**Background**

A service company maintains machines at customers' sites from depots in several countries. Its technicians often need a knob, cover, jig or cable guide that is no longer sold. The company builds its own equipment and wants a desktop cartesian 3D printer for ABS filament, one for each depot bench, which its own people can build and repair. About 50 a year are planned. It is a mid-priced tool: cost matters, but less than a printer that stays in service.

**Goals**

- Print parts of at least 160 x 180 x 145 mm (width, depth, height), weighing up to 1 kg.
- Move at 40 mm/s in the plane while printing, and at 10 mm/s in height.
- Return to a position within 0.1 mm on every axis.
- Reach 240 °C at the nozzle and 110 °C at the print surface.
- Let a technician reach any supply or control board with hand tools, without taking the frame apart.

**Constraints**

- Filament is 3 mm ABS on reels 160 mm across and 60 mm wide, with a 32 mm bore. The holder must bear 1 kg.
- The whole printer, with its reel, fits within 650 mm width, 700 mm depth and 750 mm height, and weighs at most 30 kg, so that two people can lift it.
- Supply is 230 V through standard mains leads for IEC C14 inlets, rated at 220 W in all. Print jobs arrive by USB.
- It stands indoors on a dry workshop bench.
- The print head must not sink when the power fails.
- If the control fails with a heater on, that heater must still be cut off.
- Metal housings round mains parts must be earthed.

## Design

I start with what moves. A 1 kg print on a heated, glazed table makes about 2.6 kg. A head with its own height drive will be about 4.6 kg, of which 1.7 kg rises and falls. These are estimates, but they size the frame. At 40 mm/s the forces are small, so stiffness and play matter more than strength.

**One column, and what hangs from it**

The bed takes the fore-and-aft motion and the head takes the other two. If the head did all three, the cross axis and its 4.6 kg would have to run on another pair of guides. A 218 mm table with 200 mm of travel needs 418 mm, which fits between end plates 490 mm apart.

The cross axis could hang between two columns or from one. A right-hand column would stand exactly where I want the electronics, so I check whether one is enough. The load is 45 N at most 240 mm from the column's axis. Taking 30 cm⁴ for a 60 x 60 slotted profile, the beam bends 45 x 240³ / (3 x 70 000 x 300 000) = 0.01 mm. The 300 mm column tilts 10 800 x 300 / (70 000 x 300 000) = 0.00015 rad, or 0.04 mm at the head. By that sum one column will do, with a gusset in each direction. The joints and the beam's twist are not in it, so the sag at the nozzle has to be measured over the whole cross travel.

The frame is 6063 profile, sawn and tapped: two 500 mm rails, a 220 mm tie, the column and a 326 mm beam. Milled 15 mm plates of 6061 close the base and the beam. They have rebates for the profiles, and their rod and bearing seats are cut in one set-up, so the rods and screw of a slide come out parallel without adjustment. At 50 a year, sawing, milling and laser cutting need no tooling that must be paid back.

**Screws, because of the step and the falling head**

A belt on a 16-tooth, 2 mm pulley moves 32 mm a turn, so one full motor step is 0.16 mm, coarser than the 0.1 mm asked. On the vertical axis the head would pull with 17 N x 5.1 mm = 87 N mm, while an unpowered NEMA 17 motor holds about 15. An M12 threaded rod has the opposite fault: at 1.75 mm a turn, 40 mm/s means 1370 rev/min, where a small stepper has little torque left.

A whirled 12 x 5 screw lies between them. A full step is 0.025 mm and 40 mm/s is 480 rev/min. Even without friction the head asks only 17 x 5 / 2π = 13.5 N mm, under the detent torque.

I use one NEMA 17 motor size throughout, set to 1.2 A. I take 0.12 N m at 480 rev/min, less 0.02 for the nut preload, at 60 % screw efficiency:

- **Bed and cross:** 0.10 x 0.6 x 2π / 0.005 = 75 N. The cross axis needs about 20 N for friction and 9 N to accelerate 4.6 kg at 2 m/s²; the bed needs less.
- **Vertical:** 0.16 N m at 120 rev/min gives 105 N, against 17 N of weight and about 24 N of friction.

Each screw turns in a 6201 bearing that also holds it endwise. An acetal drive nut takes the thrust, and a second nut, pressed away by a 22 N spring, bears on the opposite flank. That removes play as the nuts wear, but only while the force against the spring stays below 22 N.

**Rods and bushings**

All guides are 12 mm hardened rods in bronze bushings. The loaded bed puts 13 N on each 490 mm span, through bushings 198 mm apart, and the rods sag about 0.1 mm with the bed at the middle of the span. Rods of 10 mm would sag twice that, a large part of a first layer.

The head hangs in front of the cross rods and loads each with about 30 N sideways. With ends free to tilt, a rod would bend 30 x 320³ / (48 x 210 000 x 1018) = 0.1 mm. M6 screws therefore draw both ends against the floors of their seats; fully clamped ends would cut the bend to a quarter.

The vertical slide is 120 mm wide on rods 100 mm apart, which leaves 10 mm from rod axis to edge. A 22 mm bushing would break out, so these are 16 mm. A 40 N spring plunger between each pair takes up the rocking. A 45 x 45 profile joins the two plates of this axis.

**Pushing 3 mm filament**

A 0.5 x 0.3 mm bead at 40 mm/s uses 6 mm³/s, or 0.85 mm/s of filament. Speed is easy; force is not. On a 7 mm toothed shaft, 0.2 N m of motor torque pushes only 57 N directly. A 15-tooth steel pinion on a 68-tooth acetal wheel raises this to about 230 N at 90 % efficiency. Two 29 N springs on a hinged cover press the idler bearing with 58 x 39 / 20 = 113 N. The grip of the teeth, not the motor, will set the limit.

Body and cover are printed in ABS. Their bays, air ways and cable channel would need a costly mould, and 50 a year does not repay one. The hot end is bought. A 56 mm fan cools its neck through the body.

The reel hangs on a plain pin at the right, whose friction brakes it. A long shank holds the coil in front of the head plate, so the strand runs in a free arc to the inlet.

**Heat, mains and cables**

The bed draws 10 A at 12 V and everything else about 7 A. I use two equal 150 W supplies, so the company stocks one spare and each circuit has its own mains switch. Each supply has its own steel case, and a third holds the controller. They stack behind the bed on two bent uprights, and the top one is bolted to the beam. Cases are laser-cut, bent and powder-coated. Each cover comes off by four screws while the tower stands.

A thermal cut-off lies in one lead of each heater: 152 °C under the bed and 280 °C on the nozzle block. Both work without the controller.

Three looms move: one rolls in a tray bolted under the right rail, one arches to the carriage, and one 390 mm loop hangs from the beam to the head. Each is tied at both ends.

**Building it**

Slot nuts go in before the profiles are closed. The bed's bushing holders and nut block find their places on rods and screw, and only then is the table screwed down. The vertical axis is built on the bench, threaded on the cross rods and closed in by the right plate. Head, spool arm and tower follow. Last come wiring, the earth test, bed levelling and the screw that sets nozzle height.

**Against the brief**

- **Print space:** met, about 184 x 198 x 164 mm with the nozzle over the glass.
- **Speeds:** met by the torque sums; to be tested hot.
- **Return within 0.1 mm:** not shown; to be tested. The step allows it, but cross-axis friction comes close to the 22 N of the take-up spring, and with acceleration the force is 20 + 9 = 29 N. That spring must be made stronger, and the motor's torque reckoned again. The end play of the single 6201 bearings comes on top and has to be measured.
- **240 °C nozzle:** to be tested with the 40 W cartridge.
- **110 °C surface:** to be tested. The mains limit leaves the bed 103 W, which on a 214 mm square open to the air has little in reserve. If it falls short, the heater needs insulation underneath, which the model lacks.
- **1 kg print:** met, with a change of reel on the way, as a reel holds 500 g; the 0.1 mm sag above holds for a print in the middle of the table, and grows on one rod if the weight stands to that side: 8 N of bed and 10 N of print over one rod make 18 N, or 0.14 mm.
- **Reel and 1 kg on its pin:** the reel fits, and the arm bears the load: 10 N x 169 mm twists its 6 mm plate with 3 x 1690 / (70 x 6²) = 2 N/mm². The arm's sag is to be tested.
- **Size:** met, 561 x 609 x 668 mm over the solid parts. The loom that arches to the carriage stands higher. It is tied off at 300 mm from tie to tie, enough for the 221 mm between its ties at the far end of the cross travel. The ties sit 580 and 631 mm up and never come closer than 187 mm, so the loom stays below 730 mm.
- **Mass:** met, 23 to 26 kg with the reel, by estimate.
- **230 V, C14 and USB:** met, with two inlets and so two mains leads.
- **220 W:** not shown, even with the bed held back. At full current the loads add up to 17 A x 12 V = 204 W, which at 85 % supply efficiency would take 240 W from the mains. The loads may take 220 x 0.85 = 187 W, so the controller has to be set to hold the bed to 187 - 84 = 103 W, which leaves the rest its full 7 A. Warm-up takes longer for it, and 110 °C has to be tested at that power. The 85 % is an estimate and the limit leaves nothing over, so the draw from the mains must be measured at that setting, and the bed held lower if it is over.
- **Head stays up:** met by the sum, though 13.5 against 15 N mm relies on friction for a real margin. At 60 % screw efficiency the weight turns the screw with only 13.5 x (2 - 1 / 0.6) = 4.5 N mm.
- **Heater cut-off:** fitted in both circuits; to be tested on the nozzle, missed on the bed. If the control fails, the bed gets its full 120 W. It may level off below 152 °C, and would then stay on. Before release the bed needs a cut-off that works without the controller, at whatever temperature the bed levels off. That temperature has to be measured first. If it lies too near 110 °C for a lower cut-off, a relay has to be worked out for the bed's 12 V lead, which drops out when the controller stops answering or the bed runs past its set temperature. The model has only the 152 °C cut-off.
- **Earthing:** met, with studs on chassis and cover of both mains cases; continuity is tested on every machine.
- **Board access:** met, four screws a case, with the looms on the tower's back held aside. Replacing a supply takes more: its board cannot pass the rear lips of its chassis, which must come off the uprights, the lowest case first.
- **Cost:** not costed; parts and hours still have to be priced.

With the mains switches alone, stopping everything would take two of them, both at the back. That I do not accept, so each printer has to come with an earthed twin socket strip to suit its country, with one latching stop button that breaks both poles. The strip is screwed to the front edge of the bench and both mains leads plug into it, so one button within reach from the front cuts both supplies. The strip is not in the model yet, and must be specified before release.

Two more weak spots stay open. The slides have no seals, and need oil on the rods and grease on the screws; how long bushings and nuts then stay in service has to be found in an endurance run. Filament must be loaded by the motor or with the idler springs slackened.

design.py (build123d, millimetres) builds the pieces and their assembly, and ends with product, the parts list, where each made piece names the folder of its shop programs. Its other words: bodies: what moves as one, the first standing still; joins: how the copies of a body hold; joints: a tree, each at 0 in the pose drawn; stops: copies that meet at the end of a range; couples: gears, screws, belts and cables; followers: pushed along until they touch; springs: their two ends; cables: drawn only; order: each copy with the way it comes from, and how far; show: about six seconds of the product at work; carries: the load of its use; yearly: how many are made in a year; spec: the ratings, loads, sizes and flows of such a product; drives: what moves each axis; tools: tool points with their payload. Part 1 of 4:

FILE: design.py
"""A cartesian filament printer with three screw-driven slides and a geared extruder."""
from functools import cache
from math import acos, atan2, cos, degrees, hypot, pi, radians, sin, tan

from build123d import *

X, Y, Z = Vector(1, 0, 0), Vector(0, 1, 0), Vector(0, 0, 1)
UP, DOWN = (Align.CENTER, Align.CENTER, Align.MIN), (Align.CENTER, Align.CENTER, Align.MAX)
SIDES = (-1, 1)

# ---------------------------------------------------------------- threads and fits
PITCH = {2: 0.4, 3: 0.5, 4: 0.7, 5: 0.8, 6: 1.0, 8: 1.25, 10: 1.5}
CORE = {2: 1.6, 3: 2.5, 4: 3.3, 5: 4.2, 6: 5.0, 8: 6.8, 10: 8.5}
CLEAR = {2: 2.4, 3: 3.4, 4: 4.5, 5: 5.5, 6: 6.6, 8: 9.0, 10: 11.0}
LEAD_IN = 0.5
SLIP, PRESS = 0.04, 0.03
SINK_D = {3: 6.8, 5: 11.2, 8: 18}  # ISO 10642

# ---------------------------------------------------------------- slotted profiles, slot 10
PROFILE, PROFILE_R, SKIN = 60, 4.5, 1.8
SLOT, SLOT_LIP, SLOT_DEPTH, CHAMBER = 10.2, 4.5, 12, 20
SLOT_STEP, SLOT_STEP_DEPTH = 15, 0.8
SLOT_FLOOR, WEB, HUB_D = 2.5, 2.2, 17
END_THREAD = 25
HALF = PROFILE / 2
RAIL_L, COLUMN_L = 500, 300
BEAM_SPAN = 320
BEAM_REBATE = 3  # each end of the beam lies in a rebate that locates its plate
BEAM_L = BEAM_SPAN + 2 * BEAM_REBATE
MAST, MAST_R, MAST_L = 45, 3.5, 250
MAST_PORT_X, MAST_PORT_Y, MAST_THREAD = 16, (-11, 16), 14  # the front pair leaves the key room beside the motor
MAST_PORT_POINTS = [(s * MAST_PORT_X, y) for s in SIDES for y in MAST_PORT_Y]

# ---------------------------------------------------------------- base
BASE_W, BASE_H, PLATE_T = 340, 100, 15
FOOT_D, FOOT_H = 50, 65
FOOT_NECK_D, FOOT_BORE_D, FOOT_GRIP, FOOT_WASHER = 30, 22, 48, 2
FOOT_Y, FOOT_PLATE_W, FOOT_PLATE_T, FOOT_PLATE_END = 205, 40, 10, 10
FOOT_BOLTS = (-28, 28)
REBATE, REBATE_PLAY, REBATE_R = 5, 0.4, 4
RAIL_X = BASE_W / 2 - HALF
BASE_TOP = FOOT_H + BASE_H
RAIL_Z = BASE_TOP - HALF
FOOT_TOP = RAIL_Z - HALF - FOOT_PLATE_T
RAIL_END = RAIL_L / 2
BASE_IN = RAIL_END - REBATE
BASE_OUT = BASE_IN + PLATE_T
TIE_L = BASE_W - 2 * PROFILE
COLUMN_Y = 203
KEY_HOLE_D = 8  # the key reaches the tie's screw, whose head lies in the rail's slot
POCKET_DEPTH, POCKET_R = 11, 7
BASE_POCKETS = [(0, 70, 60, 48), *[(s * 76, 70, 52, 48) for s in SIDES], *[(s * 119, 20, 90, 28) for s in SIDES]]  # x, y, width, height
BED_CABLE_X, BED_CABLE_D = 92, 24

GUSSET, GUSSET_W, GUSSET_T, GUSSET_HOLES = 90, 40, 10, (34, 68)
RIB_T, RIB_END = 7.5, 79
GUSSET_R, RIB_R = 4.5, 9
BRACKET, BRACKET_T, BRACKET_R, BRACKET_HOLE = 40, 10, 8, 25
CAP_T, CAP_BOLTS = 20, 38

# ---------------------------------------------------------------- parts that the three slides share
ROD_D, ROD_SPAN, ROD_SEAT = 12, 100, 5
ROD_PLAY, LIFT_PLAY = 0.03, 0.02  # the bushings are reamed once more after pressing, and run oiled
ROD_THREAD, ROD_BOLT_BORE = 15, (11, 6.5)  # sunk M6 screws draw the rods' ends against the floors of their seats
REAR_ROD_SEAT, FRONT_ROD_SEAT, FRONT_SET_SCREW = 3, 7.5, 4  # a bed rod is drawn into the rear plate, and held by a set screw in the front one
BED_ROD_L, CROSS_ROD_L, LIFT_ROD_L = 500, 330, 270
BUSH_D, BUSH_L, BUSH_PRESS = 22, 20, 0.04
SLIM_BUSH_D = 16  # the slide is too narrow for 22
SCREW_D, SCREW_ROOT, LEAD, FLANK = 12, 8.5, 5, 15
BED_SCREW_L, CROSS_SCREW_L, LIFT_SCREW_L = 526, 320, 246
JOURNAL_L, STUB_D, STUB_L, FLAT = 12, 8, 15, 0.5
CLIP_GROOVE, CLIP_D, CLIP_T, SCREW_CLIP = 6, 12, 0.7, (8, 16, 1)  # DIN 6799 on the feed shaft and on the vertical screw
NUT_D, NUT_L, NUT_FLANGE_D, NUT_FLANGE_T, NUT_PCD = 20, 10, 32, 5, 26
NUT_BORE, NUT_MAJOR, NUT_MOUTH, NUT_PLAY, NUT_THREAD = 9, 12.3, 12.6, 0.12, 9
NUT_HOLES = [(NUT_PCD / 2 * cos(radians(a)), NUT_PCD / 2 * sin(radians(a))) for a in (45, 135, 225, 315)]
NUT_ROOM, NUT_RING_BORE, NUT_RING_T = 34, 14, 2
# Springs: outer diameter, wire, active coils, free and fitted length
TAKE_UP_SPRING = (19.4, 1.5, 4, 26, 16)  # 22 N press drive nut and take-up nut on opposite flanks of the greased screw
NUT_NECK_D, NUT_NECK_L, TAKE_UP_D, TAKE_UP_L, FLANK_SHIFT = 16, 12, 19.6, 12, NUT_PLAY / 2 - 0.005
DOG_W, DOG_L, DOG_BORE, DOG_PLAY, DOG_GAP = 6, 5, 12.5, 0.2, 0.5  # a tongue in a slot keeps the take-up nut from turning
NUT_END, TAKE_UP_SEAT = -NUT_L - NUT_NECK_L, -NUT_L - TAKE_UP_SPRING[4]
TAKE_UP_END, DOG_ROOT = TAKE_UP_SEAT - TAKE_UP_L, NUT_END - DOG_GAP
COUPLER_D, COUPLER_L, COUPLER_SCREWS, COUPLER_ROOM = 25, 30, (7, 22), 27
COUPLER_RELIEF = (STUB_D - 0.2, STUB_L + 0.6)  # run-out for the reamer
BEARING_D, BEARING_W, BEARING_RELIEF = 32, 10, 22  # 6201
BEARING_SEAT = BEARING_D - 0.02  # N7
RETAINER = (3.2, 9, 0, 0.8)  # ISO 7093: two of these washers lap over the outer ring of the bed's and the cross bearing, and keep it in its seat
RETAINER_PCD, RETAINER_ANGLE, RETAINER_THREAD = 38, 10, 7  # turned clear of the beam
RETAINER_HOLES = [(s * RETAINER_PCD / 2 * cos(radians(RETAINER_ANGLE)), s * RETAINER_PCD / 2 * sin(radians(RETAINER_ANGLE))) for s in SIDES]
MOTOR, MOTOR_L, MOTOR_HOLES, MOTOR_PILOT, SHAFT_D = 42.3, 43, 31, 22, 5  # NEMA 17
SHAFT_L, MOTOR_THREAD, MOTOR_PLUG_Z, MOTOR_PLUG_H = 23, 4.5, -38, 6
MOTOR_POINTS = [(a * MOTOR_HOLES / 2, b * MOTOR_HOLES / 2) for a in SIDES for b in SIDES]
PILOT_BORE = 22.2
MOTOR_GAP = 25  # motor face to screw end
SWITCH_L, SWITCH_H, SWITCH_T, SWITCH_HOLES, SWITCH_HOLE_Y = 20, 10, 6.4, 9.5, 3
LEVER_L, LEVER_W, LEVER_SWING, LEVER_PIVOT = 17, 4, 14, (-8.5, SWITCH_H - 0.3, SWITCH_T / 2)
SWITCH_STOP = 10.6  # the lever's height over the terminals' side at the slide's stop; it trips at 11.8
SWITCH_THREAD, SWITCH_PILOT, SWITCH_PINS = 5, 1.75, 8
SWITCH_BACK = SWITCH_STOP - SWITCH_HOLE_Y
MOUNT_W, MOUNT_ENDS, MOUNT_H, MOUNT_FLOOR, MOUNT_SCREW = 10, (-4, 12), 4, 1.5, 8  # the cable ties' screwed saddle
MOUNT_THREAD, MOUNT_PILOT = 5.5, 2.4
BED_LOOM, HEAD_LOOM, SMALL_LOOM = (9, 5), (12, 4), (8, 4)  # the looms that the ties grip

# ---------------------------------------------------------------- bed, all of it
BED_Z, BED_ROD_X = 88, 60
TABLE, TABLE_T, TABLE_Z = 218, 5, 147
TABLE_TIE, FIXED_TIE_Y = (BED_CABLE_X, 26), 188.5
TABLE_WINDOWS = [*[(s * 39, t * 44, 42, 72) for s in SIDES for t in SIDES],
                 *[(s * 85, y, 30, length) for s in SIDES for y, length in ((-35, 90), (57, 46))]]  # x, y, width, length
HOLDER_W, BLOCK_W, HOLDER_SCREWS, HOLDER_THREAD, HOLDER_EYE = 34, 40, 20, 12, (26, 16)
HOLDER_H, HOLDER_Y = TABLE_Z - BED_Z, (TABLE - BUSH_L) / 2
HOLDERS = [(s * BED_ROD_X, t * HOLDER_Y) for t in SIDES for s in SIDES]
TABLE_HOLES = [(x + s * HOLDER_SCREWS / 2, y) for x, y in [*HOLDERS, (0, 0)] for s in SIDES]
HEATER, HEATER_T, HEATER_HOLES = 214, 1.5, 209  # MK2 heated bed
LEVELLERS = [(s * HEATER_HOLES / 2, t * HEATER_HOLES / 2) for s in SIDES for t in SIDES]
BED_SPRING = (6, 0.8, 4.5, 12, 8)  # 23 N a corner
HEATER_Z = TABLE_Z + TABLE_T + BED_SPRING[4]
HEATER_PADS = (BED_CABLE_X - 6, BED_CABLE_X + 2), 50
BED_CUT_OFF, CUT_OFF_LEG = (4.5, 7, 14), 3  # thickness, width, length
CUT_OFF_AT = ((HEATER - BED_CUT_OFF[2]) / 2, HEATER_PADS[1] + 4 + CUT_OFF_LEG + BED_CUT_OFF[1] / 2)
GLASS, GLASS_T = 200, 3
GLASS_STOP, STOP_LAP, STOP_PLAY = 12.5, 4, 0.2  # an angle under each levelling screw catches a corner of the glass, below its top
CLIP_X, CLIP_W, CLIP_STRIP, CLIP_BITE = -91.5, 8, 0.7, 0.4  # the two clips stand left of the nozzle's reach
TRAY_L, TRAY_BOLTS, TRAY_FLANGE = 300, (-100, 100), 10  # the bed's loom rolls in this tray; from its bolts under the right rail
TRAY_WALL, TRAY_LIP, TRAY_DEPTH, TRAY_LIP_H = -37, -60, 24.5, 12
STRIP_T, STRIP_R = 2, 2  # bent aluminium: the tray and the tower's uprights
BED_Y = (COLUMN_Y - HALF - BASE_IN) / 2
BED_TRAVEL = (COLUMN_Y - HALF + BASE_IN - TABLE) / 2
BED_SCREW_Y = -BASE_IN - BEARING_W
BED_MOTOR_Y = BED_SCREW_Y + BED_SCREW_L + MOTOR_GAP
THIN_PLATE = 6
POST_D, POST_X, POST_SEAT = 14, 32, 2
POST_L = BED_MOTOR_Y - THIN_PLATE - BASE_OUT + 2 * POST_SEAT
MOTOR_PLATE = (84, 44, 6)  # length, height, corner

# ---------------------------------------------------------------- cross axis
CROSS_Z = 445
BEAM_Z, BEAM_Y, BEAM_X = CROSS_Z + HALF, COLUMN_Y - PROFILE, -BASE_W / 2
BEAM_END, BEAM_TOP = BEAM_X + BEAM_SPAN, CROSS_Z + PROFILE
BEAM_TIE = (-36, -13.5)  # x, and z from the beam's middle, of the tie on its back that the head's loop hangs from
CROSS_Y = 93
END_H, END_R = 120, 10
END_FRONT = 25
COLUMN_BOLTS_Z = (400, CROSS_Z)
LEFT_POCKETS = [(77, -5, 38, 30), (110, 36, 44, 32), (50, -47, 60, 14)]
CARRIAGE_X = 5.5
CARRIAGE_W, CARRIAGE_H, CARRIAGE_T = 100, 132, 34
CARRIAGE_NOTCH, MAST_BOLTS, MAST_BOLT_BORE = 11, 50, (14, 9)
TONGUE, TONGUE_Y = (SLOT - 0.1, 22, 3), 51  # two tongues in the mast's slot set it square to the rods
CARRIAGE_WINDOWS = [(s * 23, t * 25, 26, 22) for s in SIDES for t in SIDES]
CROSS_SWITCH = (CARRIAGE_W / 2 - SWITCH_BACK, -28)
CROSS_SCREW_X = BEAM_END + BEARING_W
CROSS_CLOCK = 150  # the way the coupler's set screws point

# ---------------------------------------------------------------- vertical axis
LIFT_Y = 12
LIFT_W, LIFT_T, LIFT_R, LIFT_Z = 120, 10, 10, 355
LIFT_FRONT, LIFT_BACK, LIFT_SEAT, LIFT_ROOM = 20, 28, 8, 3
LIFT_NOTCH = (-31, 20, 30)  # x, width, depth: the way of the head's cables
LIFT_TOP = LIFT_Z + 2 * LIFT_T + MAST_L
MAST_Y = CROSS_Y - CARRIAGE_T / 2 - MAST / 2
MAST_POINTS = [(x, MAST_Y - LIFT_Y + y) for x, y in MAST_PORT_POINTS]
SLIDE_H, SLIDE_Z = 50, 479
SLIDE_FRONT, SLIDE_BACK, SLIDE_POCKET, SLIDE_THREAD = 23, 17, 11, 12
SLIDE_WAY = (-30.6, 16, 23, 24)  # x, width, length, depth: the way of the head's cables
LIFT_SWITCH_X = -ROD_SPAN / 2
WAY_TIE_Y, SWITCH_TIE_Z, TOP_TIE = 13, 44, (1.5, 56)  # cable ties in the slide's way, on its back and on the top plate
PLUNGER_L, PLUNGER_PIN = 22, (3.5, 1)  # between its bushings a plunger presses each rod with 40 N, so that the head does not rock
TRIP_AT, TRIP_H = (LIFT_SWITCH_X + 6.5, SLIDE_BACK + SWITCH_T / 2), 5.1  # this screw sets the first layer: as drawn, home is 0.2 over the glass
STOP_PAD, STOP_PAD_AT, STOP_PAD_SCREWS = (22, 15, 2), (31, 11), 8  # it keeps the heater block above the rails
HEAD_W, HEAD_H, HEAD_BORE, HEAD_SCREWS = 100, 220, 40, (70, 30)
HEAD_Y, HEAD_Z = LIFT_Y - SLIDE_FRONT - THIN_PLATE, SLIDE_Z + SLIDE_H - HEAD_H
HEAD_POINTS = [(s * HEAD_SCREWS[0] / 2, t * HEAD_SCREWS[1] / 2) for s in SIDES for t in SIDES]

# ---------------------------------------------------------------- extruder: x and y from the wheel's axis, z out from the head plate
WHEEL_X, WHEEL_RISE = 5, 38.5
MODULE, WHEEL_TEETH, PINION_TEETH, PINION_SHIFT, BACKLASH = 1, 68, 15, 0.3, 0.1
CENTRES, MOTOR_ANGLE, WHEEL_CLOCK = 41.8, 129, 98
WHEEL_HOLE_D, WHEEL_PCD, WHEEL_BORE = 12, 42, (12, 3)
WHEEL_T, WHEEL_HUB, WHEEL_BOSS = 8, (19, 10), (12, 1)
CROSS_PIN, CROSS_PIN_Z = (3, 18), 6  # a spring pin through hub and shaft carries the torque
PINION_T, PINION_HUB, PINION_Z = 9, (12.5, 7), 52.5
BODY_T, FLANGE_T, EAR_T, EAR_H, SOLE_T = 49.5, 5.5, 9, 20, 5  # depths
BODY_LEFT, BODY_RIGHT, FLANGE_LEFT = -HEAD_W / 2 - WHEEL_X, HEAD_W / 2 - WHEEL_X, -35
FLANGE_TOP, FLANGE_SIDES, MOTOR_SLOT = 62, (21.5, -30), 3.6
MOTOR_DATUM = MOTOR_PILOT + SLIP  # the motor's pilot lies against the bored outer end of its slot, which sets the gears' play
BLOCK = [(-15, -WHEEL_RISE), (20, -WHEEL_RISE), (20, -20), (15, -15), (15, 26), (1, 26), (-15, 13)]
EAR_SCREWS, SPARE_HOLE = [(-45, -26.5), (25, -26.5)], (40, -26.5)
FILAMENT_D, FILAMENT_X, FILAMENT_Z = 3, 5, HEAD_Y - BED_Y
FILAMENT_BORE, BELL_R = 3.6, 4
FEED_D, WAIST_D, WAIST_L, FEED_TAIL = 8, 7, 6, 3
SMALL_D, SMALL_W, FRONT_SEAT_Z = 22, 7, 35  # 608
SMALL_SEAT, WHEEL_Z = SMALL_D - PRESS, FRONT_SEAT_Z + SMALL_W
FEED_L = WHEEL_Z + WHEEL_BOSS[1] + WHEEL_HUB[1] + WHEEL_T
FEED_ROOM = 18
FEED_FLOAT = 0.4  # between the clip's groove and the rear bearing, for the scatter of the printed body
FEED_GROOVE = (-FEED_FLOAT - CLIP_T - 0.1, -FEED_FLOAT)
BAY, HINGE, IDLER_PLAY = (9, 29), (20, -20), 0.3
IDLER_SLOT = 7.4  # for the 608 bearing, in whole printed layers
HINGE_D, HINGE_L, INSERT_D, INSERT_L = 5, 40, 4, 6
IDLER_X = FILAMENT_X + (FILAMENT_D + SMALL_D) / 2
DOOR_FACE, IDLER_TAB, IDLER_WALL, IDLER_SPRINGS = 16, (13, 18), 11, [(19, FILAMENT_Z + s * 6) for s in SIDES]
IDLER_SPRING = (6, 0.8, 7, 19, 12)  # 29 N each pinch the filament with 113 N
WASHER_M3 = (3.2, 7, 0, 0.5)  # ISO 7089
BARREL_D, BARREL_L, NECK, NOZZLE_DROP = 16, 40, (12, 4.8, 4.6), 75  # J-head mount: groove diameter, collar, groove width
HOT_BLOCK, NOZZLE_H = (12.5, 20, 9), 2.5
CARTRIDGE_D, CARTRIDGE_L, CARTRIDGE_Y = 6, 22, 6.5
BARREL_TOP = -NOZZLE_DROP + NOZZLE_H + HOT_BLOCK[2] + BARREL_L
NECK_SCREWS = [(FILAMENT_X + s * (NECK[0] + 3) / 2, BARREL_TOP - NECK[1] - 1.5) for s in SIDES]  # they bear under the barrel's collar
NECK_HOLE, NECK_SCREW_Z = 3.1, 3.5
HEAD_FAN, HEAD_FAN_T, HEAD_FAN_HOLES, FAN_FLANGE, FAN_THREAD = 56, 17, 47, 3.5, 8
AIR_WAYS = [(BLOCK[0][0] - 1, 16, 11), (15, BODY_RIGHT, 18)]  # from x, to x, width: the fan blows through these on neck and barrel
HOT_CUT_OFF, HOT_CUT_OFF_GAP, HOT_CLIP_W = (5.5, 2.6, 7), 0.5, 4  # width, thickness, length: it lies on the heater block, this far behind the barrel
LEAD_HOLE = (-42.5, 14, 7)  # x, y, diameter
LEAD_NOTCH, LEAD_WAY, LEAD_EXIT = (-39, -28, 6), (-37.3, -33.5, 7), (-2, 11)  # the hot end's and the fan's leads pass the plate and run on inside the body
PLATE_TIES = [(-35.6, 52), (-33.7, -16)]  # they keep the leads in line with the bottom plate's notch

# ---------------------------------------------------------------- spool
SPOOL_D, SPOOL_X, SPOOL_Z = 160, 252.5, 519
SPOOL_W, SPOOL_WALL, SPOOL_EYE, SPOOL_CORE, COIL_D = 60, 3, 32, 80, 140  # a reel of 500 g
PIN_D, PIN_SPIGOT, PIN_THREAD = 31.5, (20, 5), 18  # the reel's friction on the pin brakes it
PIN_SHANK = (38, 139)  # it holds the coil in front of the head plate, in line with the extruder's inlet
WASHER_D, WASHER_T = 50, 5
SPOOL_GUSSET_X, ARM_Z, ARM_TOP, ARM_R = 124.5, (516.5, 607.5), 50, 35
SPOOL_GUSSET_Y, SPOOL_GUSSET_FOOT = 117, 54
SPOOL_GUSSET_SCREWS = [(8, BEAM_Y - SPOOL_GUSSET_Y, 14.5), (6, 38, 34.5)]  # thread, from the upright, from the rib's side
ARM_Y = SPOOL_GUSSET_Y - THIN_PLATE
ARM_HOLES = [(SPOOL_GUSSET_X + GUSSET_W / 2 - SPOOL_X, BEAM_TOP + h - SPOOL_Z) for h in GUSSET_HOLES]
PIN_L = PIN_SHANK[1] + SPOOL_W + 0.5

# ---------------------------------------------------------------- tower: three ATX-size cases, each from its lower left front corner
CASE_W, CASE_H, SHEET, BEND_R = 140, 150, 1, 1
CASE_D, CASE_LIP, LIP_L, LIP_CUT, CASE_GAP, STACK_GAP = 87, 22, 94, 2.5, 2, 0.4
CHASSIS_D = CASE_D - SHEET
CASE_X, CASE_Y = BASE_W / 2 - CASE_W, BASE_OUT - CHASSIS_D
SNAP_PLAY, SNAP_GRIP = 0.3, 1.2  # snap-in parts leave room for the powder coat, in their cut-outs and under their barbs
WINDOW, WINDOWS = 5, [(CASE_W / 2 + s * 63, CASE_H / 2 + t * 56) for s in SIDES for t in SIDES]
EARTH = (6, CASE_H / 2)  # the sheet is masked, and stays bare for 10 across, round each earth screw
COVER_EARTH, LUG_T, LOCK_T, EARTH_NUT_T = (110, 46), 0.6, 0.4, 2.4
LUG_Z = LOCK_T + EARTH_NUT_T  # a toothed washer and a nut make a stud of the screw, and a second pair holds the lug on it
CASE_TIE = (74, 115)  # y and z of the cable tie on the top case's left side
TOWER_BOLTS, TOWER_BOLT_X, TOWER_SHIM = 86, 65, (102, 20, 2)  # the top case is bolted to the beam: spacing, middle, shim
INLET, INLET_FLANGE, INLET_AT = (20, 28), (24, 32, 2.5), (45, 121)  # IEC 60320 C14
LIP_SCREW_X = 11
CASE_SCREWS, TAB_SCREWS = ([(CASE_W / 2 + s * (CASE_W / 2 - LIP_SCREW_X), CASE_H / 2 + t * z) for s in SIDES for t in SIDES] for z in (38, 20))  # cover, uprights
CLINCH_HOLE, PILLAR_H = 5.4, 12
VENT, VENT_Y, VENTS_Z = (44, 1), 42, {1: range(16, 97, 4), -1: range(60, 137, 4)}  # too narrow for a key or a test pin
CASE_FAN, CASE_FAN_T, CASE_FAN_HOLES, CASE_FAN_AT = 80, 25, 71.5, (70, 100)
GRILLE = [(k * 8, 2 * round((36 ** 2 - (k * 8) ** 2) ** 0.5), 5) for k in range(-4, 5)]  # height, length, width
ROCKER, ROCKER_AT, SELECTOR, SELECTOR_AT = (19, 12.7), (100, 25), (16, 9), (70, 25)
OUTLET_D, OUTLET_AT, LOOM_D, LOOM_REAR, LOOM_SIDE = 14, (38, 25), 34, (50, 30), (48, 36)
CARD, CARD_Y = (134, 120), SHEET + PILLAR_H
UPRIGHT_WEB, UPRIGHT_OUT, UPRIGHT_FOOT, FOOT_TAB = (5, 25), 12, (10, 40), 50  # web from y to y, its outer face from the screws
TAB_REACH, TAB_L, TAB_PLAY = 6, 54, 1  # the uprights' tabs hold each chassis through notches in its cover, which comes off by itself
COVER_INSET = LIP_SCREW_X - UPRIGHT_OUT + STRIP_T + 0.3
COVER_NOTCH = (LIP_SCREW_X + TAB_REACH + TAB_PLAY, TAB_L + 2 * TAB_PLAY)
UPRIGHT_X, UPRIGHT_Z = sorted({CASE_X + x for x, _ in TAB_SCREWS}), BASE_TOP - FOOT_TAB
TABS = [(0, FOOT_TAB), *[[FOOT_TAB + (k + 0.5) * CASE_H + s * TAB_L / 2 for s in SIDES] for k in range(3)]]
UPRIGHT_HOLES = sorted({FOOT_TAB + k * CASE_H + z for k in range(3) for _, z in TAB_SCREWS})
CARRIER_T, STANDOFF_H, STANDOFF_D, PCB_T = 2, 8, 4.2, 1.6
BOARD, BOARD_RISE, RELAY, RELAY_RISE, BOARD_EDGE, BOARD_CORNER = (100, 60), -30, (60, 40), 32, 4, 2
BOARD_HOLES, RELAY_HOLES = ([(s * (w / 2 - BOARD_EDGE), t * (h / 2 - BOARD_EDGE)) for s in SIDES for t in SIDES] for w, h in (BOARD, RELAY))
STANDOFFS = [(x, y + rise) for holes, rise in ((BOARD_HOLES, BOARD_RISE), (RELAY_HOLES, RELAY_RISE)) for x, y in holes]
PLUGS = {"bed motor": (-33, -25.5), "cross motor": (-11, -25.5), "lift motor": (11, -25.5), "extruder motor": (33, -25.5),
         "supply": (-44, 8), "usb": (45.5, 8), "hot end": (-35, 24.5), "bed heater": (-24.5, 25.5), "case fan": (-15.9, 25.5),
         "head fan": (-7.3, 25.5), "bed thermistor": (1.3, 25.5), "hot end thermistor": (9.9, 25.5), "bed switch": (18.5, 25.5),
         "lift switch": (27.1, 25.5), "cross switch": (35.7, 25.5)}  # the controller's sockets
DRIVER, DRIVER_Y, HEADER, DRIVER_CHIP = (20.3, 15.2), -14, 2.5, (5, 5, 0.9)  # A4988 module, on two pin headers
HEAT_SINK, SINK_BASE, FIN_T, FINS = 9, 1.5, 0.8, 5
DRIVERS = {name: (x, DRIVER_Y) for name, (x, _) in PLUGS.items() if "motor" in name}


# ================================================================ features
def at(origin, z_dir=Z, x_dir=None):
    return Location(Plane(origin, x_dir=x_dir, z_dir=z_dir))


def on(height, points, z_dir=Z):
    """Places at these x and y on the plane at that height."""
    return [at((x, y, height), z_dir, X) for x, y in points]


def turned(u, v, angle=MOTOR_ANGLE):
    """The point u along and v to the right of a direction."""
    return u * cos(radians(angle)) + v * sin(radians(angle)), u * sin(radians(angle)) - v * cos(radians(angle))


def drilled(places, d, depth):
    with Locations(*places):
        Cylinder(d / 2, depth, align=DOWN, mode=Mode.SUBTRACT)


def sunk(places, d, outer):
    """A 90 degree countersink."""
    with Locations(*places):
        Cone(d / 2, outer / 2, (outer - d) / 2, align=DOWN, mode=Mode.SUBTRACT)


def seat(places, d, depth):
    """A fitting bore with its lead-in."""
    drilled(places, d, depth)
    sunk(places, d, d + 2 * LEAD_IN)


def core_depth(size, depth):
    return depth + 3 * PITCH[size]


def tapped(places, size, depth):
    """A blind thread in a hole drilled three pitches deeper."""
    drilled(places, size, depth)
    drilled(places, CORE[size], core_depth(size, depth))


def pockets(height, rectangles, radius, depth):
    with BuildSketch(Plane.XY.offset(height)) as plan:
        for x, y, w, h in rectangles:
            with Locations((x, y)):
                RectangleRounded(w, h, min(radius, h / 2 - 0.5))
    extrude(plan.sketch, amount=-depth, mode=Mode.SUBTRACT)


def block(x0, x1, y0, y1, z0, z1, mode=Mode.ADD):
    with Locations((x0, y0, z0)):
        Box(x1 - x0, y1 - y0, z1 - z0, align=Align.MIN, mode=mode)


def revolved(points, mode=Mode.ADD):
    """A body of revolution about z through the points (radius, z)."""
    with BuildSketch(Plane.XZ) as half:
        Polygon(*points, align=None)
    revolve(half.sketch, Axis.Z, mode=mode)


def ring_points(bore, d, length, edge=LEAD_IN):
    a, b = bore / 2, d / 2
    return [(a + edge, 0), (b - edge, 0), (b, edge), (b, length - edge), (b - edge, length), (a + edge, length), (a, length - edge), (a, edge)]


def corners_at(sketch, *points):
    return [v for v in sketch.vertices() if any(hypot(v.X - x, v.Y - y) < 0.01 for x, y in points)]


# ================================================================ profiles
@cache
def slot_section():
    """A T-slot for M8 nuts, opening toward +y at y = 0."""
    right = [(SLOT_STEP / 2, 1), (SLOT_STEP / 2, -SLOT_STEP_DEPTH), (SLOT / 2, -SLOT_STEP_DEPTH), (SLOT / 2, -SLOT_LIP),
             (CHAMBER / 2, -SLOT_LIP), (CHAMBER / 2, -SLOT_DEPTH), (0.6, -SLOT_DEPTH)]
    with BuildSketch() as slot:
        Polygon(*[(-x, y) for x, y in right], (0, -SLOT_DEPTH - 0.6), *right[::-1], align=None)
        fillet([v for v in slot.vertices() if abs(v.X) == CHAMBER / 2], 0.8)
    return slot.sketch


@cache
def profile_section():
    wall, skin, floor, web = CHAMBER / 2 + SKIN, HALF - SKIN, HALF - SLOT_DEPTH - SLOT_FLOOR, WEB / 2
    with BuildSketch() as void:
        Polygon((skin, wall), (skin, skin), (wall, skin), (wall, floor), (web, floor), (web, web), (floor, web), (floor, wall), align=None)
        Circle(HUB_D / 2, mode=Mode.SUBTRACT)
        fillet(void.vertices().filter_by(lambda v: min(v.X, v.Y) < skin - 1), 1)
        fillet(corners_at(void, (skin, skin)), PROFILE_R - SKIN)
    with BuildSketch() as section:
        RectangleRounded(PROFILE, PROFILE, PROFILE_R)
        Circle(CORE[10] / 2, mode=Mode.SUBTRACT)
        with PolarLocations(0, 4):
            add(void.sketch, mode=Mode.SUBTRACT)
            with Locations((0, HALF)):
                add(slot_section(), mode=Mode.SUBTRACT)
    return section.sketch


@cache
def mast_section():
    wall, skin, floor = CHAMBER / 2 + SKIN, MAST / 2 - SKIN, MAST / 2 - SLOT_DEPTH - SKIN
    low, high = (MAST_PORT_Y[0] + s * (MAST_PORT_X - wall) for s in SIDES)
    right = [(skin, -skin), (skin, low), (wall, low), (wall, high), (skin, high), (skin, floor)]
    with BuildSketch() as void:
        Polygon(*right, *[(-x, y) for x, y in right[::-1]], align=None)
        fillet(void.vertices(), 1.5)
    with BuildSketch() as section:
        RectangleRounded(MAST, MAST, MAST_R)
        add(void.sketch, mode=Mode.SUBTRACT)
        with Locations((0, MAST / 2)):
            add(slot_section(), mode=Mode.SUBTRACT)
        with Locations(*MAST_PORT_POINTS):
            Circle(CORE[5] / 2, mode=Mode.SUBTRACT)
    return section.sketch


def profile(length, both_ends=False):
    """A length of 60 x 60 with M10 in its core at z = 0."""
    extrude(profile_section(), amount=length)
    drilled([at((0, 0, 0), -Z), at((0, 0, length))][:1 + both_ends], 10, END_THREAD)


KEY_HOLE = at((HALF, 0, RAIL_END + COLUMN_Y), X)


def make_side_rail():
    with BuildPart() as rail:
        profile(RAIL_L, both_ends=True)
        drilled([KEY_HOLE], KEY_HOLE_D, PROFILE)
    return rail.part


TIE_MOUNT_HOLE = (FIXED_TIE_Y - MOUNT_SCREW - COLUMN_Y, -HALF, TIE_L / 2 + BED_CABLE_X)
TIE_SWITCH_HOLES = [(SWITCH_BACK - HALF, -HALF, TIE_L / 2 + BED_ROD_X + s * SWITCH_HOLES / 2) for s in SIDES]


def make_tie():
    with BuildPart() as tie:
        profile(TIE_L, both_ends=True)
        drilled([at(p, -Y) for p in TIE_SWITCH_HOLES], SWITCH_PILOT, SWITCH_THREAD)
        drilled([at(TIE_MOUNT_HOLE, -Y)], MOUNT_PILOT, MOUNT_THREAD)
    return tie.part


def make_column():
    with BuildPart() as column:
        profile(COLUMN_L)
    return column.part


BEAM_MOUNT_HOLE = (HALF, BEAM_TIE[1] - MOUNT_SCREW, BEAM_TIE[0] - BEAM_X + BEAM_REBATE)


def make_beam():
    with BuildPart() as beam:
        profile(BEAM_L, both_ends=True)
        drilled([at(BEAM_MOUNT_HOLE, X)], MOUNT_PILOT, MOUNT_THREAD)
    return beam.part


def make_mast():
    with BuildPart() as mast:
        extrude(mast_section(), amount=MAST_L)
        drilled(on(0, MAST_PORT_POINTS, -Z) + on(MAST_L, MAST_PORT_POINTS), 5, MAST_THREAD)
    return mast.part


# ================================================================ base; plates lie with their inner face up
BASE_AXIS, BASE_BOLTS = (0, BED_Z - FOOT_H), [(s * RAIL_X, RAIL_Z - FOOT_H) for s in SIDES]
BASE_SEATS = [(s * BED_ROD_X, BASE_AXIS[1]) for s in SIDES]
BASE_REBATES = [(x + s * HALF, y + HALF, 2 * (PROFILE + REBATE_PLAY), 2 * (PROFILE + REBATE_PLAY)) for (x, y), s in zip(BASE_BOLTS, SIDES)]
POST_HOLES = [(s * POST_X, BASE_AXIS[1]) for s in SIDES]
UPRIGHT_BOLTS = [(x, UPRIGHT_Z + h - FOOT_H) for x in UPRIGHT_X for h in UPRIGHT_FOOT]
BASE_SET_SCREWS = [at((x, 0, PLATE_T - FRONT_SET_SCREW), -Y) for x, _ in BASE_SEATS]
BED_CABLE_HOLE = (BED_CABLE_X, BASE_POCKETS[-1][1])
RELIEF_DEPTH = BEARING_W + 2
BASE_RETAINERS = [(x, BASE_AXIS[1] + y) for x, y in RETAINER_HOLES]


def rod_bolts(seats):
    """Holes for the screws that go into the rods' ends, their heads sunk in the outer face."""
    drilled(on(0, seats, -Z), CLEAR[6], PLATE_T)
    drilled(on(0, seats, -Z), *ROD_BOLT_BORE)


def base_plate(seat_depth):
    block(-BASE_W / 2, BASE_W / 2, 0, BASE_H, 0, PLATE_T)
    pockets(PLATE_T, BASE_REBATES, REBATE_R, REBATE)
    pockets(PLATE_T, BASE_POCKETS, POCKET_R, POCKET_DEPTH)
    drilled(on(PLATE_T, BASE_BOLTS), CLEAR[10], PLATE_T)
    seat(on(PLATE_T, BASE_SEATS), ROD_D, seat_depth)


def make_front_plate():
    with BuildPart() as plate:
        base_plate(FRONT_ROD_SEAT)
        drilled(BASE_SET_SCREWS, 4, BASE_AXIS[1] - 3)
        seat(on(PLATE_T, [BASE_AXIS]), BEARING_SEAT, BEARING_W)
        drilled(on(PLATE_T, [BASE_AXIS]), BEARING_RELIEF, RELIEF_DEPTH)
        tapped(on(PLATE_T, BASE_RETAINERS), 3, RETAINER_THREAD)
    return plate.part


def make_rear_plate():
    with BuildPart() as plate:
        base_plate(REAR_ROD_SEAT)
        rod_bolts(BASE_SEATS)
        drilled(on(PLATE_T, [BASE_AXIS]), COUPLER_ROOM, PLATE_T)
        drilled(on(PLATE_T, [BED_CABLE_HOLE]), BED_CABLE_D, PLATE_T)
        drilled(on(PLATE_T, POST_HOLES), 6, PLATE_T)
        seat(on(0, POST_HOLES, -Z), POST_D, POST_SEAT)
        drilled(on(PLATE_T, UPRIGHT_BOLTS), 5, PLATE_T)
    return plate.part


FOOT_HOLES = [(0, y) for y in FOOT_BOLTS]


def make_foot_plate():
    with BuildPart() as plate:
        with BuildSketch():
            RectangleRounded(FOOT_PLATE_W, 2 * (FOOT_BOLTS[1] + FOOT_PLATE_END), 5)
        extrude(amount=FOOT_PLATE_T)
        drilled(on(FOOT_PLATE_T, FOOT_HOLES), CLEAR[8], FOOT_PLATE_T)
        drilled(on(FOOT_PLATE_T, [(0, 0)]), 10, FOOT_PLATE_T)
    return plate.part


def make_foot():
    r, neck = FOOT_D / 2, FOOT_NECK_D / 2
    with BuildPart() as foot:
        revolved([(0, 0), (r - LEAD_IN, 0), (r, LEAD_IN), (r, FOOT_H), (neck, FOOT_H + r - neck), (neck, FOOT_TOP), (0, FOOT_TOP)])
        drilled([at((0, 0, 0), -Z)], CLEAR[10], FOOT_TOP)
        drilled([at((0, 0, 0), -Z)], FOOT_BORE_D, FOOT_TOP - FOOT_GRIP)
    return foot.part


def angle_section(foot, upright, t, radius):
    with BuildSketch() as section:
        Polygon((0, 0), (foot, 0), (foot, t), (t, t), (t, upright), (0, upright), align=None)
        fillet(corners_at(section, (t, t)), radius)
    return section.sketch


def gusset_outline(foot):
    ends = (foot - GUSSET + RIB_END, GUSSET_T), (GUSSET_T, RIB_END)
    with BuildSketch() as outline:
        Polygon((0, 0), (foot, 0), (foot, GUSSET_T), *ends, (GUSSET_T, GUSSET), (0, GUSSET), align=None)
        fillet(corners_at(outline, *ends), RIB_R)
    return outline.sketch


def gusset(foot):
    """Foot along x, upright along y, the rib on the side z = 0."""
    extrude(angle_section(foot, GUSSET, GUSSET_T, GUSSET_R), amount=GUSSET_W)
    extrude(gusset_outline(foot), amount=RIB_T)


GUSSET_FOOT_HOLES = [(h, GUSSET_T, GUSSET_W / 2) for h in GUSSET_HOLES]
GUSSET_UPRIGHT_HOLES = [(GUSSET_T, h, GUSSET_W / 2) for h in GUSSET_HOLES]


def make_gusset():
    with BuildPart() as part:
        gusset(GUSSET)
        drilled([at(p, Y) for p in GUSSET_FOOT_HOLES] + [at(p, X) for p in GUSSET_UPRIGHT_HOLES], CLEAR[8], GUSSET_T)
    return part.part


def make_spool_gusset():
    with BuildPart() as part:
        gusset(SPOOL_GUSSET_FOOT)
        drilled([at(p, X) for p in GUSSET_UPRIGHT_HOLES], 8, GUSSET_T)
        for size, along, across in SPOOL_GUSSET_SCREWS:
            drilled([at((along, GUSSET_T, across), Y)], CLEAR[size], GUSSET_T)
    return part.part


BRACKET_FOOT_HOLE, BRACKET_UPRIGHT_HOLE = (BRACKET_HOLE, BRACKET_T, BRACKET / 2), (BRACKET_T, BRACKET_HOLE, BRACKET / 2)


def make_left_bracket():
    with BuildPart() as bracket:
        extrude(angle_section(BRACKET, BRACKET, BRACKET_T, BRACKET_R), amount=BRACKET)
        drilled([at(BRACKET_FOOT_HOLE, Y), at(BRACKET_UPRIGHT_HOLE, X)], CLEAR[8], BRACKET_T)
    return bracket.part


def make_right_bracket():
    with BuildPart() as bracket:
        extrude(angle_section(BRACKET, BRACKET, BRACKET_T, BRACKET_R), amount=BRACKET)
        drilled([at(BRACKET_UPRIGHT_HOLE, X)], 8, BRACKET_T)
        drilled([at(BRACKET_FOOT_HOLE, Y)], CLEAR[8], BRACKET_T)
        drilled([at(Vector(BRACKET_FOOT_HOLE) + Y * BRACKET_R, Y)], SINK_D[8], BRACKET_R)
        sunk([at(BRACKET_FOOT_HOLE, Y)], CLEAR[8], SINK_D[8])
    return bracket.part


CAP_HOLES = [(s * CAP_BOLTS / 2, HALF, CAP_T / 2) for s in SIDES]


def make_column_cap():
    with BuildPart() as cap:
        Box(PROFILE, PROFILE, CAP_T, align=UP)
        drilled(on(CAP_T, [(0, 0)]), CLEAR[10], CAP_T)
        drilled([at(p, Y) for p in CAP_HOLES], CLEAR[8], PROFILE)
    return cap.part


# ================================================================ rods, bushings, screws, nuts and couplers
def rod(length, play, tapped_ends):
    with BuildPart() as part:
        Cylinder((ROD_D - play) / 2, length, align=UP)
        chamfer(part.edges().filter_by(GeomType.CIRCLE), LEAD_IN)
        for end in [at((0, 0, length)), at((0, 0, 0), -Z)][:tapped_ends]:
            tapped([end], 6, ROD_THREAD)
    return part.part


def make_bed_rod():
    return rod(BED_ROD_L, ROD_PLAY, 1)


def make_cross_rod():
    return rod(CROSS_ROD_L, ROD_PLAY, 2)


def make_lift_rod():
    return rod(LIFT_ROD_L, LIFT_PLAY, 0)


def ring(bore, d, length, edge=LEAD_IN):
    with BuildPart() as part:
        revolved(ring_points(bore, d, length, edge))
    return part.part


def make_bushing():
    return ring(ROD_D, BUSH_D + BUSH_PRESS, BUSH_L)


def make_slim_bushing():
    return ring(ROD_D, SLIM_BUSH_D + BUSH_PRESS, BUSH_L)


def thread_width(radius, play=0):
    """The width of the screw's ridge at that radius."""
    return LEAD / 2 + play - 2 * (radius - (SCREW_D + NUT_BORE) / 4) * tan(radians(FLANK))


def thread_turn(widths):
    """One right-handed turn of a groove, from its width at two radii."""
    (r0, w0), (r1, w1) = widths
    with BuildPart() as turn:
        with BuildSketch(Plane.XZ):
            Polygon((r0, -w0 / 2), (r1, -w1 / 2), (r1, w1 / 2), (r0, w0 / 2), align=None)
        sweep(path=Edge.make_helix(LEAD, LEAD, r0), is_frenet=True)
    return turn.part


def lead_screw(length, nut_at, clock=0, clip=False):
    """Whirled screw with turned ends: the bearing's journal at z = 0, the coupler's stub with its flat at the other."""
    r, stub, shoulder = (SCREW_D - SLIP / 2) / 2, (STUB_D - SLIP / 2) / 2, length - STUB_L
    groove = thread_turn([(k, LEAD - thread_width(k)) for k in (SCREW_ROOT / 2, r + 0.5)])
    phase = 360 * (JOURNAL_L - nut_at) / LEAD - clock
    with BuildPart() as screw:
        Cylinder(r, shoulder, align=UP)
        chamfer(screw.edges().sort_by(Axis.Z)[0], LEAD_IN)
        with Locations(*[(0, 0, z) for z in range(JOURNAL_L + LEAD * clip, shoulder + LEAD // 2 + 1, LEAD)]):
            add(groove, rotation=(0, 0, phase), mode=Mode.SUBTRACT)
        revolved([(0, shoulder), (stub, shoulder), (stub, length - LEAD_IN), (stub - LEAD_IN, length), (0, length)])
        block(STUB_D / 2 - FLAT, r, -r, r, shoulder + 2, length, Mode.SUBTRACT)
        if clip:  # by this clip the screw stands on its bearing
            floor, top = SCREW_CLIP[0] / 2, JOURNAL_L + SCREW_CLIP[2] + 0.05
            revolved([(floor, JOURNAL_L), (SCREW_D, JOURNAL_L), (SCREW_D, top), (floor, top)], Mode.SUBTRACT)
    return screw.part


BED_NUT_Y, CROSS_NUT_X, LIFT_NUT_Z = BED_Y + BUSH_L / 2, CARRIAGE_X + CARRIAGE_W / 2 - CARRIAGE_NOTCH, SLIDE_Z + SLIDE_POCKET


def make_bed_screw():
    return lead_screw(BED_SCREW_L, BED_NUT_Y - BED_SCREW_Y)


def make_cross_screw():
    return lead_screw(CROSS_SCREW_L, CROSS_SCREW_X - CROSS_NUT_X, CROSS_CLOCK)


def make_lift_screw():
    return lead_screw(LIFT_SCREW_L, LIFT_NUT_Z - LIFT_Z, clip=True)


def nut_thread(z0, z1, shift):
    """The groove from z0 to z1, shifted along the screw until one flank bears."""
    groove = thread_turn([(k, thread_width(k, NUT_PLAY)) for k in (NUT_BORE / 2 - 0.5, NUT_MAJOR / 2)])
    with Locations(*[(0, 0, (turn + 0.5) * LEAD + shift) for turn in range(int(z0 // LEAD) - 1, int(z1 // LEAD) + 1)]):
        add(groove, mode=Mode.SUBTRACT)


def make_drive_nut():
    bore, neck, r, flange = NUT_BORE / 2, NUT_NECK_D / 2, (NUT_D - SLIP) / 2, NUT_FLANGE_D / 2
    with BuildPart() as nut:
        revolved([(bore, NUT_END), (neck, NUT_END), (neck, -NUT_L), (r - LEAD_IN, -NUT_L), (r, LEAD_IN - NUT_L), (r, 0), (flange, 0), (flange, NUT_FLANGE_T), (bore, NUT_FLANGE_T)])
        drilled([at((0, 0, NUT_END), -Z)], DOG_BORE, DOG_L)
        nut_thread(NUT_END + DOG_L, NUT_FLANGE_T, FLANK_SHIFT)
        block(-r, r, -DOG_W / 2, DOG_W / 2, NUT_END, NUT_END + DOG_L, Mode.SUBTRACT)
        sunk([at((0, 0, NUT_FLANGE_T))], NUT_BORE, NUT_MOUTH)
        drilled(on(NUT_FLANGE_T, NUT_HOLES), CLEAR[3], NUT_FLANGE_T)
    return nut.part

def make_take_up_nut():
    """It stands as behind the drive nut, whose flange bears at z = 0."""
    bore, neck, r, top = NUT_BORE / 2, NUT_NECK_D / 2, TAKE_UP_D / 2, DOG_ROOT + DOG_L
    with BuildPart() as nut:
        revolved([(bore, TAKE_UP_END), (r - LEAD_IN, TAKE_UP_END), (r, TAKE_UP_END + LEAD_IN), (r, TAKE_UP_SEAT), (neck, TAKE_UP_SEAT), (neck, top), (bore, top)])
        drilled([at((0, 0, top))], DOG_BORE, DOG_L)
        nut_thread(TAKE_UP_END, DOG_ROOT, -FLANK_SHIFT)
        for s in SIDES:
            block(-r, r, *sorted((s * (DOG_W - DOG_PLAY) / 2, s * r)), DOG_ROOT, top, Mode.SUBTRACT)
        sunk([at((0, 0, TAKE_UP_END), -Z)], NUT_BORE, NUT_MOUTH)
    return nut.part


def coil(outer, wire, coils, free, fitted):
    with BuildPart() as spring:
        Cylinder(outer / 2, fitted, align=UP)
        Hole(outer / 2 - wire)
    return spring.part


def make_take_up_spring():
    return coil(*TAKE_UP_SPRING)


def make_nut_ring():
    """It spreads the screws' force over the nut's soft flange."""
    with BuildPart() as part:
        Cylinder(NUT_FLANGE_D / 2, NUT_RING_T, align=UP)
        Hole(NUT_RING_BORE / 2)
        drilled(on(NUT_RING_T, NUT_HOLES), CLEAR[3], NUT_RING_T)
    return part.part


def make_coupler():
    with BuildPart() as coupler:
        revolved(ring_points(SHAFT_D, COUPLER_D, COUPLER_L))
        seat([at((0, 0, 0), -Z)], STUB_D, STUB_L)
        drilled([at((0, 0, 0), -Z)], *COUPLER_RELIEF)
        drilled([at((COUPLER_D / 2, 0, z), X) for z in COUPLER_SCREWS], 4, COUPLER_D / 2)
    return coupler.part


# ================================================================ bed
def hanger_outline(width):
    with BuildSketch() as outline:
        Circle(width / 2)
        Rectangle(width, HOLDER_H, align=(Align.CENTER, Align.MIN))
    return outline.sketch


HOLDER_HOLES = [(s * HOLDER_SCREWS / 2, HOLDER_H, BUSH_L / 2) for s in SIDES]


def hanger(width, bore):
    extrude(hanger_outline(width), amount=BUSH_L)
    seat(on(BUSH_L, [(0, 0)]), bore, BUSH_L)
    drilled(on(BUSH_L, [(0, HOLDER_EYE[0])]), HOLDER_EYE[1], BUSH_L)
    tapped([at(p, Y) for p in HOLDER_HOLES], 5, HOLDER_THREAD)


def make_bushing_holder():
    with BuildPart() as holder:
        hanger(HOLDER_W, BUSH_D)
    return holder.part


def make_table_block():
    with BuildPart() as part:
        hanger(BLOCK_W, NUT_D)
        tapped(on(BUSH_L, NUT_HOLES), 3, NUT_THREAD)
    return part.part


TABLE_TAPS = [*LEVELLERS, (TABLE_TIE[0], TABLE_TIE[1] - MOUNT_SCREW)]


def make_table():
    with BuildPart() as table:
        with BuildSketch():
            RectangleRounded(TABLE, TABLE, 3)
        extrude(amount=TABLE_T)
        pockets(TABLE_T, TABLE_WINDOWS, 8, TABLE_T)
        drilled(on(TABLE_T, TABLE_HOLES), CLEAR[5], TABLE_T)
        drilled(on(TABLE_T, TABLE_TAPS), 3, TABLE_T)
    return table.part


def make_glass_stop():
    """From its screw; the glass's corner lies toward -x and -y."""
    corner = (GLASS - HEATER_HOLES) / 2 + STOP_PLAY
    near = corner - STOP_PLAY - STOP_LAP
    with BuildPart() as stop:
        with BuildSketch():
            with Locations((near, near)):
                RectangleRounded(GLASS_STOP, GLASS_STOP, 1, align=Align.MIN)
            with Locations((corner, corner)):
                Rectangle(GLASS_STOP, GLASS_STOP, align=Align.MAX, mode=Mode.SUBTRACT)
            Circle(3.2 / 2, mode=Mode.SUBTRACT)
        extrude(amount=SHEET)
    return stop.part


def make_cable_tray():
    """Flange, wall, floor and lip in one strip; z = 0 is the rail's underside."""
    t, low = STRIP_T, -TRAY_DEPTH
    outer = [(TRAY_LIP, low), (TRAY_WALL, low), (TRAY_WALL - t, 0)]
    inner = [(TRAY_WALL, -t), (TRAY_WALL - t, low + t), (TRAY_LIP + t, low + t)]
    with BuildPart() as tray:
        with BuildSketch() as section:
            Polygon(*outer[:2], inner[0], (TRAY_FLANGE, -t), (TRAY_FLANGE, 0), outer[2], *inner[1:], (TRAY_LIP + t, low + TRAY_LIP_H), (TRAY_LIP, low + TRAY_LIP_H), align=None)
            fillet(corners_at(section, *outer), STRIP_R + t)
            fillet(corners_at(section, *inner), STRIP_R)
        extrude(Plane.XZ * section.sketch, amount=TRAY_L / 2, both=True)
        drilled(on(0, [(0, y) for y in TRAY_BOLTS]), CLEAR[8], t)
    return tray.part


MOTOR_PLATE_HOLES = [(s * POST_X, 0) for s in SIDES]


def make_motor_plate():
    with BuildPart() as plate:
        with BuildSketch():
            RectangleRounded(*MOTOR_PLATE)
        extrude(amount=THIN_PLATE)
        drilled(on(THIN_PLATE, [(0, 0)]), PILOT_BORE, THIN_PLATE)
        drilled(on(THIN_PLATE, MOTOR_POINTS), CLEAR[3], THIN_PLATE)
        drilled(on(THIN_PLATE, MOTOR_PLATE_HOLES), CLEAR[6], THIN_PLATE)
        seat(on(THIN_PLATE, MOTOR_PLATE_HOLES), POST_D, POST_SEAT)
    return plate.part


def make_motor_post():
    return ring(CLEAR[6], POST_D - SLIP, POST_L)


def make_spring():
    return coil(*BED_SPRING)


# ================================================================ cross axis; end plates from the screw's axis, inner face up
END_SEATS = [(0, s * ROD_SPAN / 2) for s in SIDES]
END_BEAM = BEAM_Y - CROSS_Y
LEFT_BACK, RIGHT_BACK = COLUMN_Y + HALF - CROSS_Y, END_BEAM + HALF
COLUMN_BOLTS = [(COLUMN_Y - CROSS_Y, z - CROSS_Z) for z in COLUMN_BOLTS_Z]
END_ROOM, RIGHT_TOP_THREAD = PLATE_T - 4, 12
RIGHT_TOP_HOLE = (CROSS_Y - SPOOL_GUSSET_Y - SPOOL_GUSSET_SCREWS[1][1], END_H / 2, BEAM_END + PLATE_T - SPOOL_GUSSET_X - SPOOL_GUSSET_SCREWS[1][2])


def beam_rebate(hand):
    """Open at the top, and on the right plate at the back too; the beam lies against its front and lower wall."""
    width = PROFILE + (REBATE_PLAY if hand > 0 else END_R)
    return hand * (END_BEAM - HALF + width / 2), (PROFILE + END_R) / 2, width, PROFILE + END_R


def end_plate(back, hand):
    with BuildSketch() as outline:
        with Locations((hand * (back - END_FRONT) / 2, 0)):
            RectangleRounded(back + END_FRONT, END_H, END_R)
    extrude(outline.sketch, amount=PLATE_T)
    pockets(PLATE_T, [beam_rebate(hand)], REBATE_R, BEAM_REBATE)
    seat(on(PLATE_T, END_SEATS), ROD_D, ROD_SEAT)
    rod_bolts(END_SEATS)
    drilled(on(PLATE_T, [(hand * END_BEAM, HALF)]), CLEAR[10], PLATE_T)


def make_left_plate():
    with BuildPart() as plate:
        end_plate(LEFT_BACK, 1)
        pockets(PLATE_T, LEFT_POCKETS, POCKET_R, POCKET_DEPTH)
        drilled(on(PLATE_T, [(0, 0)]), PILOT_BORE, PLATE_T)
        drilled(on(PLATE_T, [(0, 0)]), COUPLER_ROOM, END_ROOM)
        drilled(on(PLATE_T, MOTOR_POINTS), CLEAR[3], PLATE_T)
        drilled(on(PLATE_T, COLUMN_BOLTS), CLEAR[8], PLATE_T)
        drilled(on(PLATE_T, [(END_BEAM, -BRACKET_HOLE)]), 8, PLATE_T)
    return plate.part


def make_right_plate():
    with BuildPart() as plate:
        end_plate(RIGHT_BACK, -1)
        seat(on(PLATE_T, [(0, 0)]), BEARING_SEAT, BEARING_W)
        drilled(on(PLATE_T, [(0, 0)]), BEARING_RELIEF, PLATE_T)
        tapped(on(PLATE_T, RETAINER_HOLES), 3, RETAINER_THREAD)
        drilled(on(PLATE_T, [(-END_BEAM, -BRACKET_HOLE)]), CLEAR[8], PLATE_T)
        tapped([at(RIGHT_TOP_HOLE, Y)], 6, RIGHT_TOP_THREAD)
    return plate.part


CARRIAGE_BOLTS = [(0, s * MAST_BOLTS / 2) for s in SIDES]
CROSS_SWITCH_HOLES = [(CROSS_SWITCH[0], CROSS_SWITCH[1] + s * SWITCH_HOLES / 2) for s in SIDES]


def make_carriage():
    """x along the rods, y up, z toward the mast."""
    side, face = CARRIAGE_W / 2, CARRIAGE_T / 2
    with BuildPart() as carriage:
        Box(CARRIAGE_W, CARRIAGE_H, CARRIAGE_T)
        with Locations(*[(0, s * TONGUE_Y, face) for s in SIDES]):
            Box(*TONGUE, align=UP)
        block(side - CARRIAGE_NOTCH, side, -NUT_ROOM / 2, NUT_ROOM / 2, -face, face, Mode.SUBTRACT)
        pockets(face, CARRIAGE_WINDOWS, POCKET_R, CARRIAGE_T)
        for s in SIDES:
            seat([at((s * side, y, 0), X * s) for _, y in END_SEATS], BUSH_D, side)
        seat([at((side - CARRIAGE_NOTCH, 0, 0), X)], NUT_D, CARRIAGE_W)
        tapped([at((side - CARRIAGE_NOTCH, y, z), X) for y, z in NUT_HOLES], 3, NUT_THREAD)
        drilled(on(-face, CARRIAGE_BOLTS, -Z), CLEAR[8], CARRIAGE_T)
        drilled(on(-face, CARRIAGE_BOLTS, -Z), *MAST_BOLT_BORE)
        tapped(on(face, CROSS_SWITCH_HOLES), 2, SWITCH_THREAD)
    return carriage.part


# ================================================================ vertical axis; plates and slide from the screw's axis
LIFT_SEATS = [(s * ROD_SPAN / 2, 0) for s in SIDES]
LIFT_SET_SCREWS = [(x, LIFT_BACK, LIFT_T / 2) for x, _ in LIFT_SEATS]
STOP_PAD_HOLES = [(s * STOP_PAD_SCREWS / 2, 0) for s in SIDES]
STOP_PAD_PLACES = [(STOP_PAD_AT[0] + x, STOP_PAD_AT[1]) for x, _ in STOP_PAD_HOLES]
TOP_TIE_HOLE = (-TOP_TIE[0], TOP_TIE[1] - MOUNT_SCREW)


def lift_outline(notch=False):
    tail = MAST_Y - LIFT_Y + MAST / 2
    with BuildSketch() as outline:
        with Locations((0, (LIFT_BACK - LIFT_FRONT) / 2)):
            RectangleRounded(LIFT_W, LIFT_FRONT + LIFT_BACK, LIFT_R)
        with Locations((0, tail / 2)):
            RectangleRounded(MAST, tail, MAST_R)
        fillet(corners_at(outline, *[(s * MAST / 2, LIFT_BACK) for s in SIDES]), POCKET_R)
        if notch:
            with Locations((LIFT_NOTCH[0], -LIFT_FRONT)):
                RectangleRounded(LIFT_NOTCH[1], 2 * LIFT_NOTCH[2], POCKET_R, mode=Mode.SUBTRACT)
    return outline.sketch


def lift_plate(notch):
    extrude(lift_outline(notch), amount=LIFT_T)
    seat(on(LIFT_T, LIFT_SEATS), ROD_D, LIFT_T)
    drilled(on(LIFT_T, MAST_POINTS), CLEAR[5], LIFT_T)
    drilled([at(p, Y) for p in LIFT_SET_SCREWS], 5, LIFT_BACK)
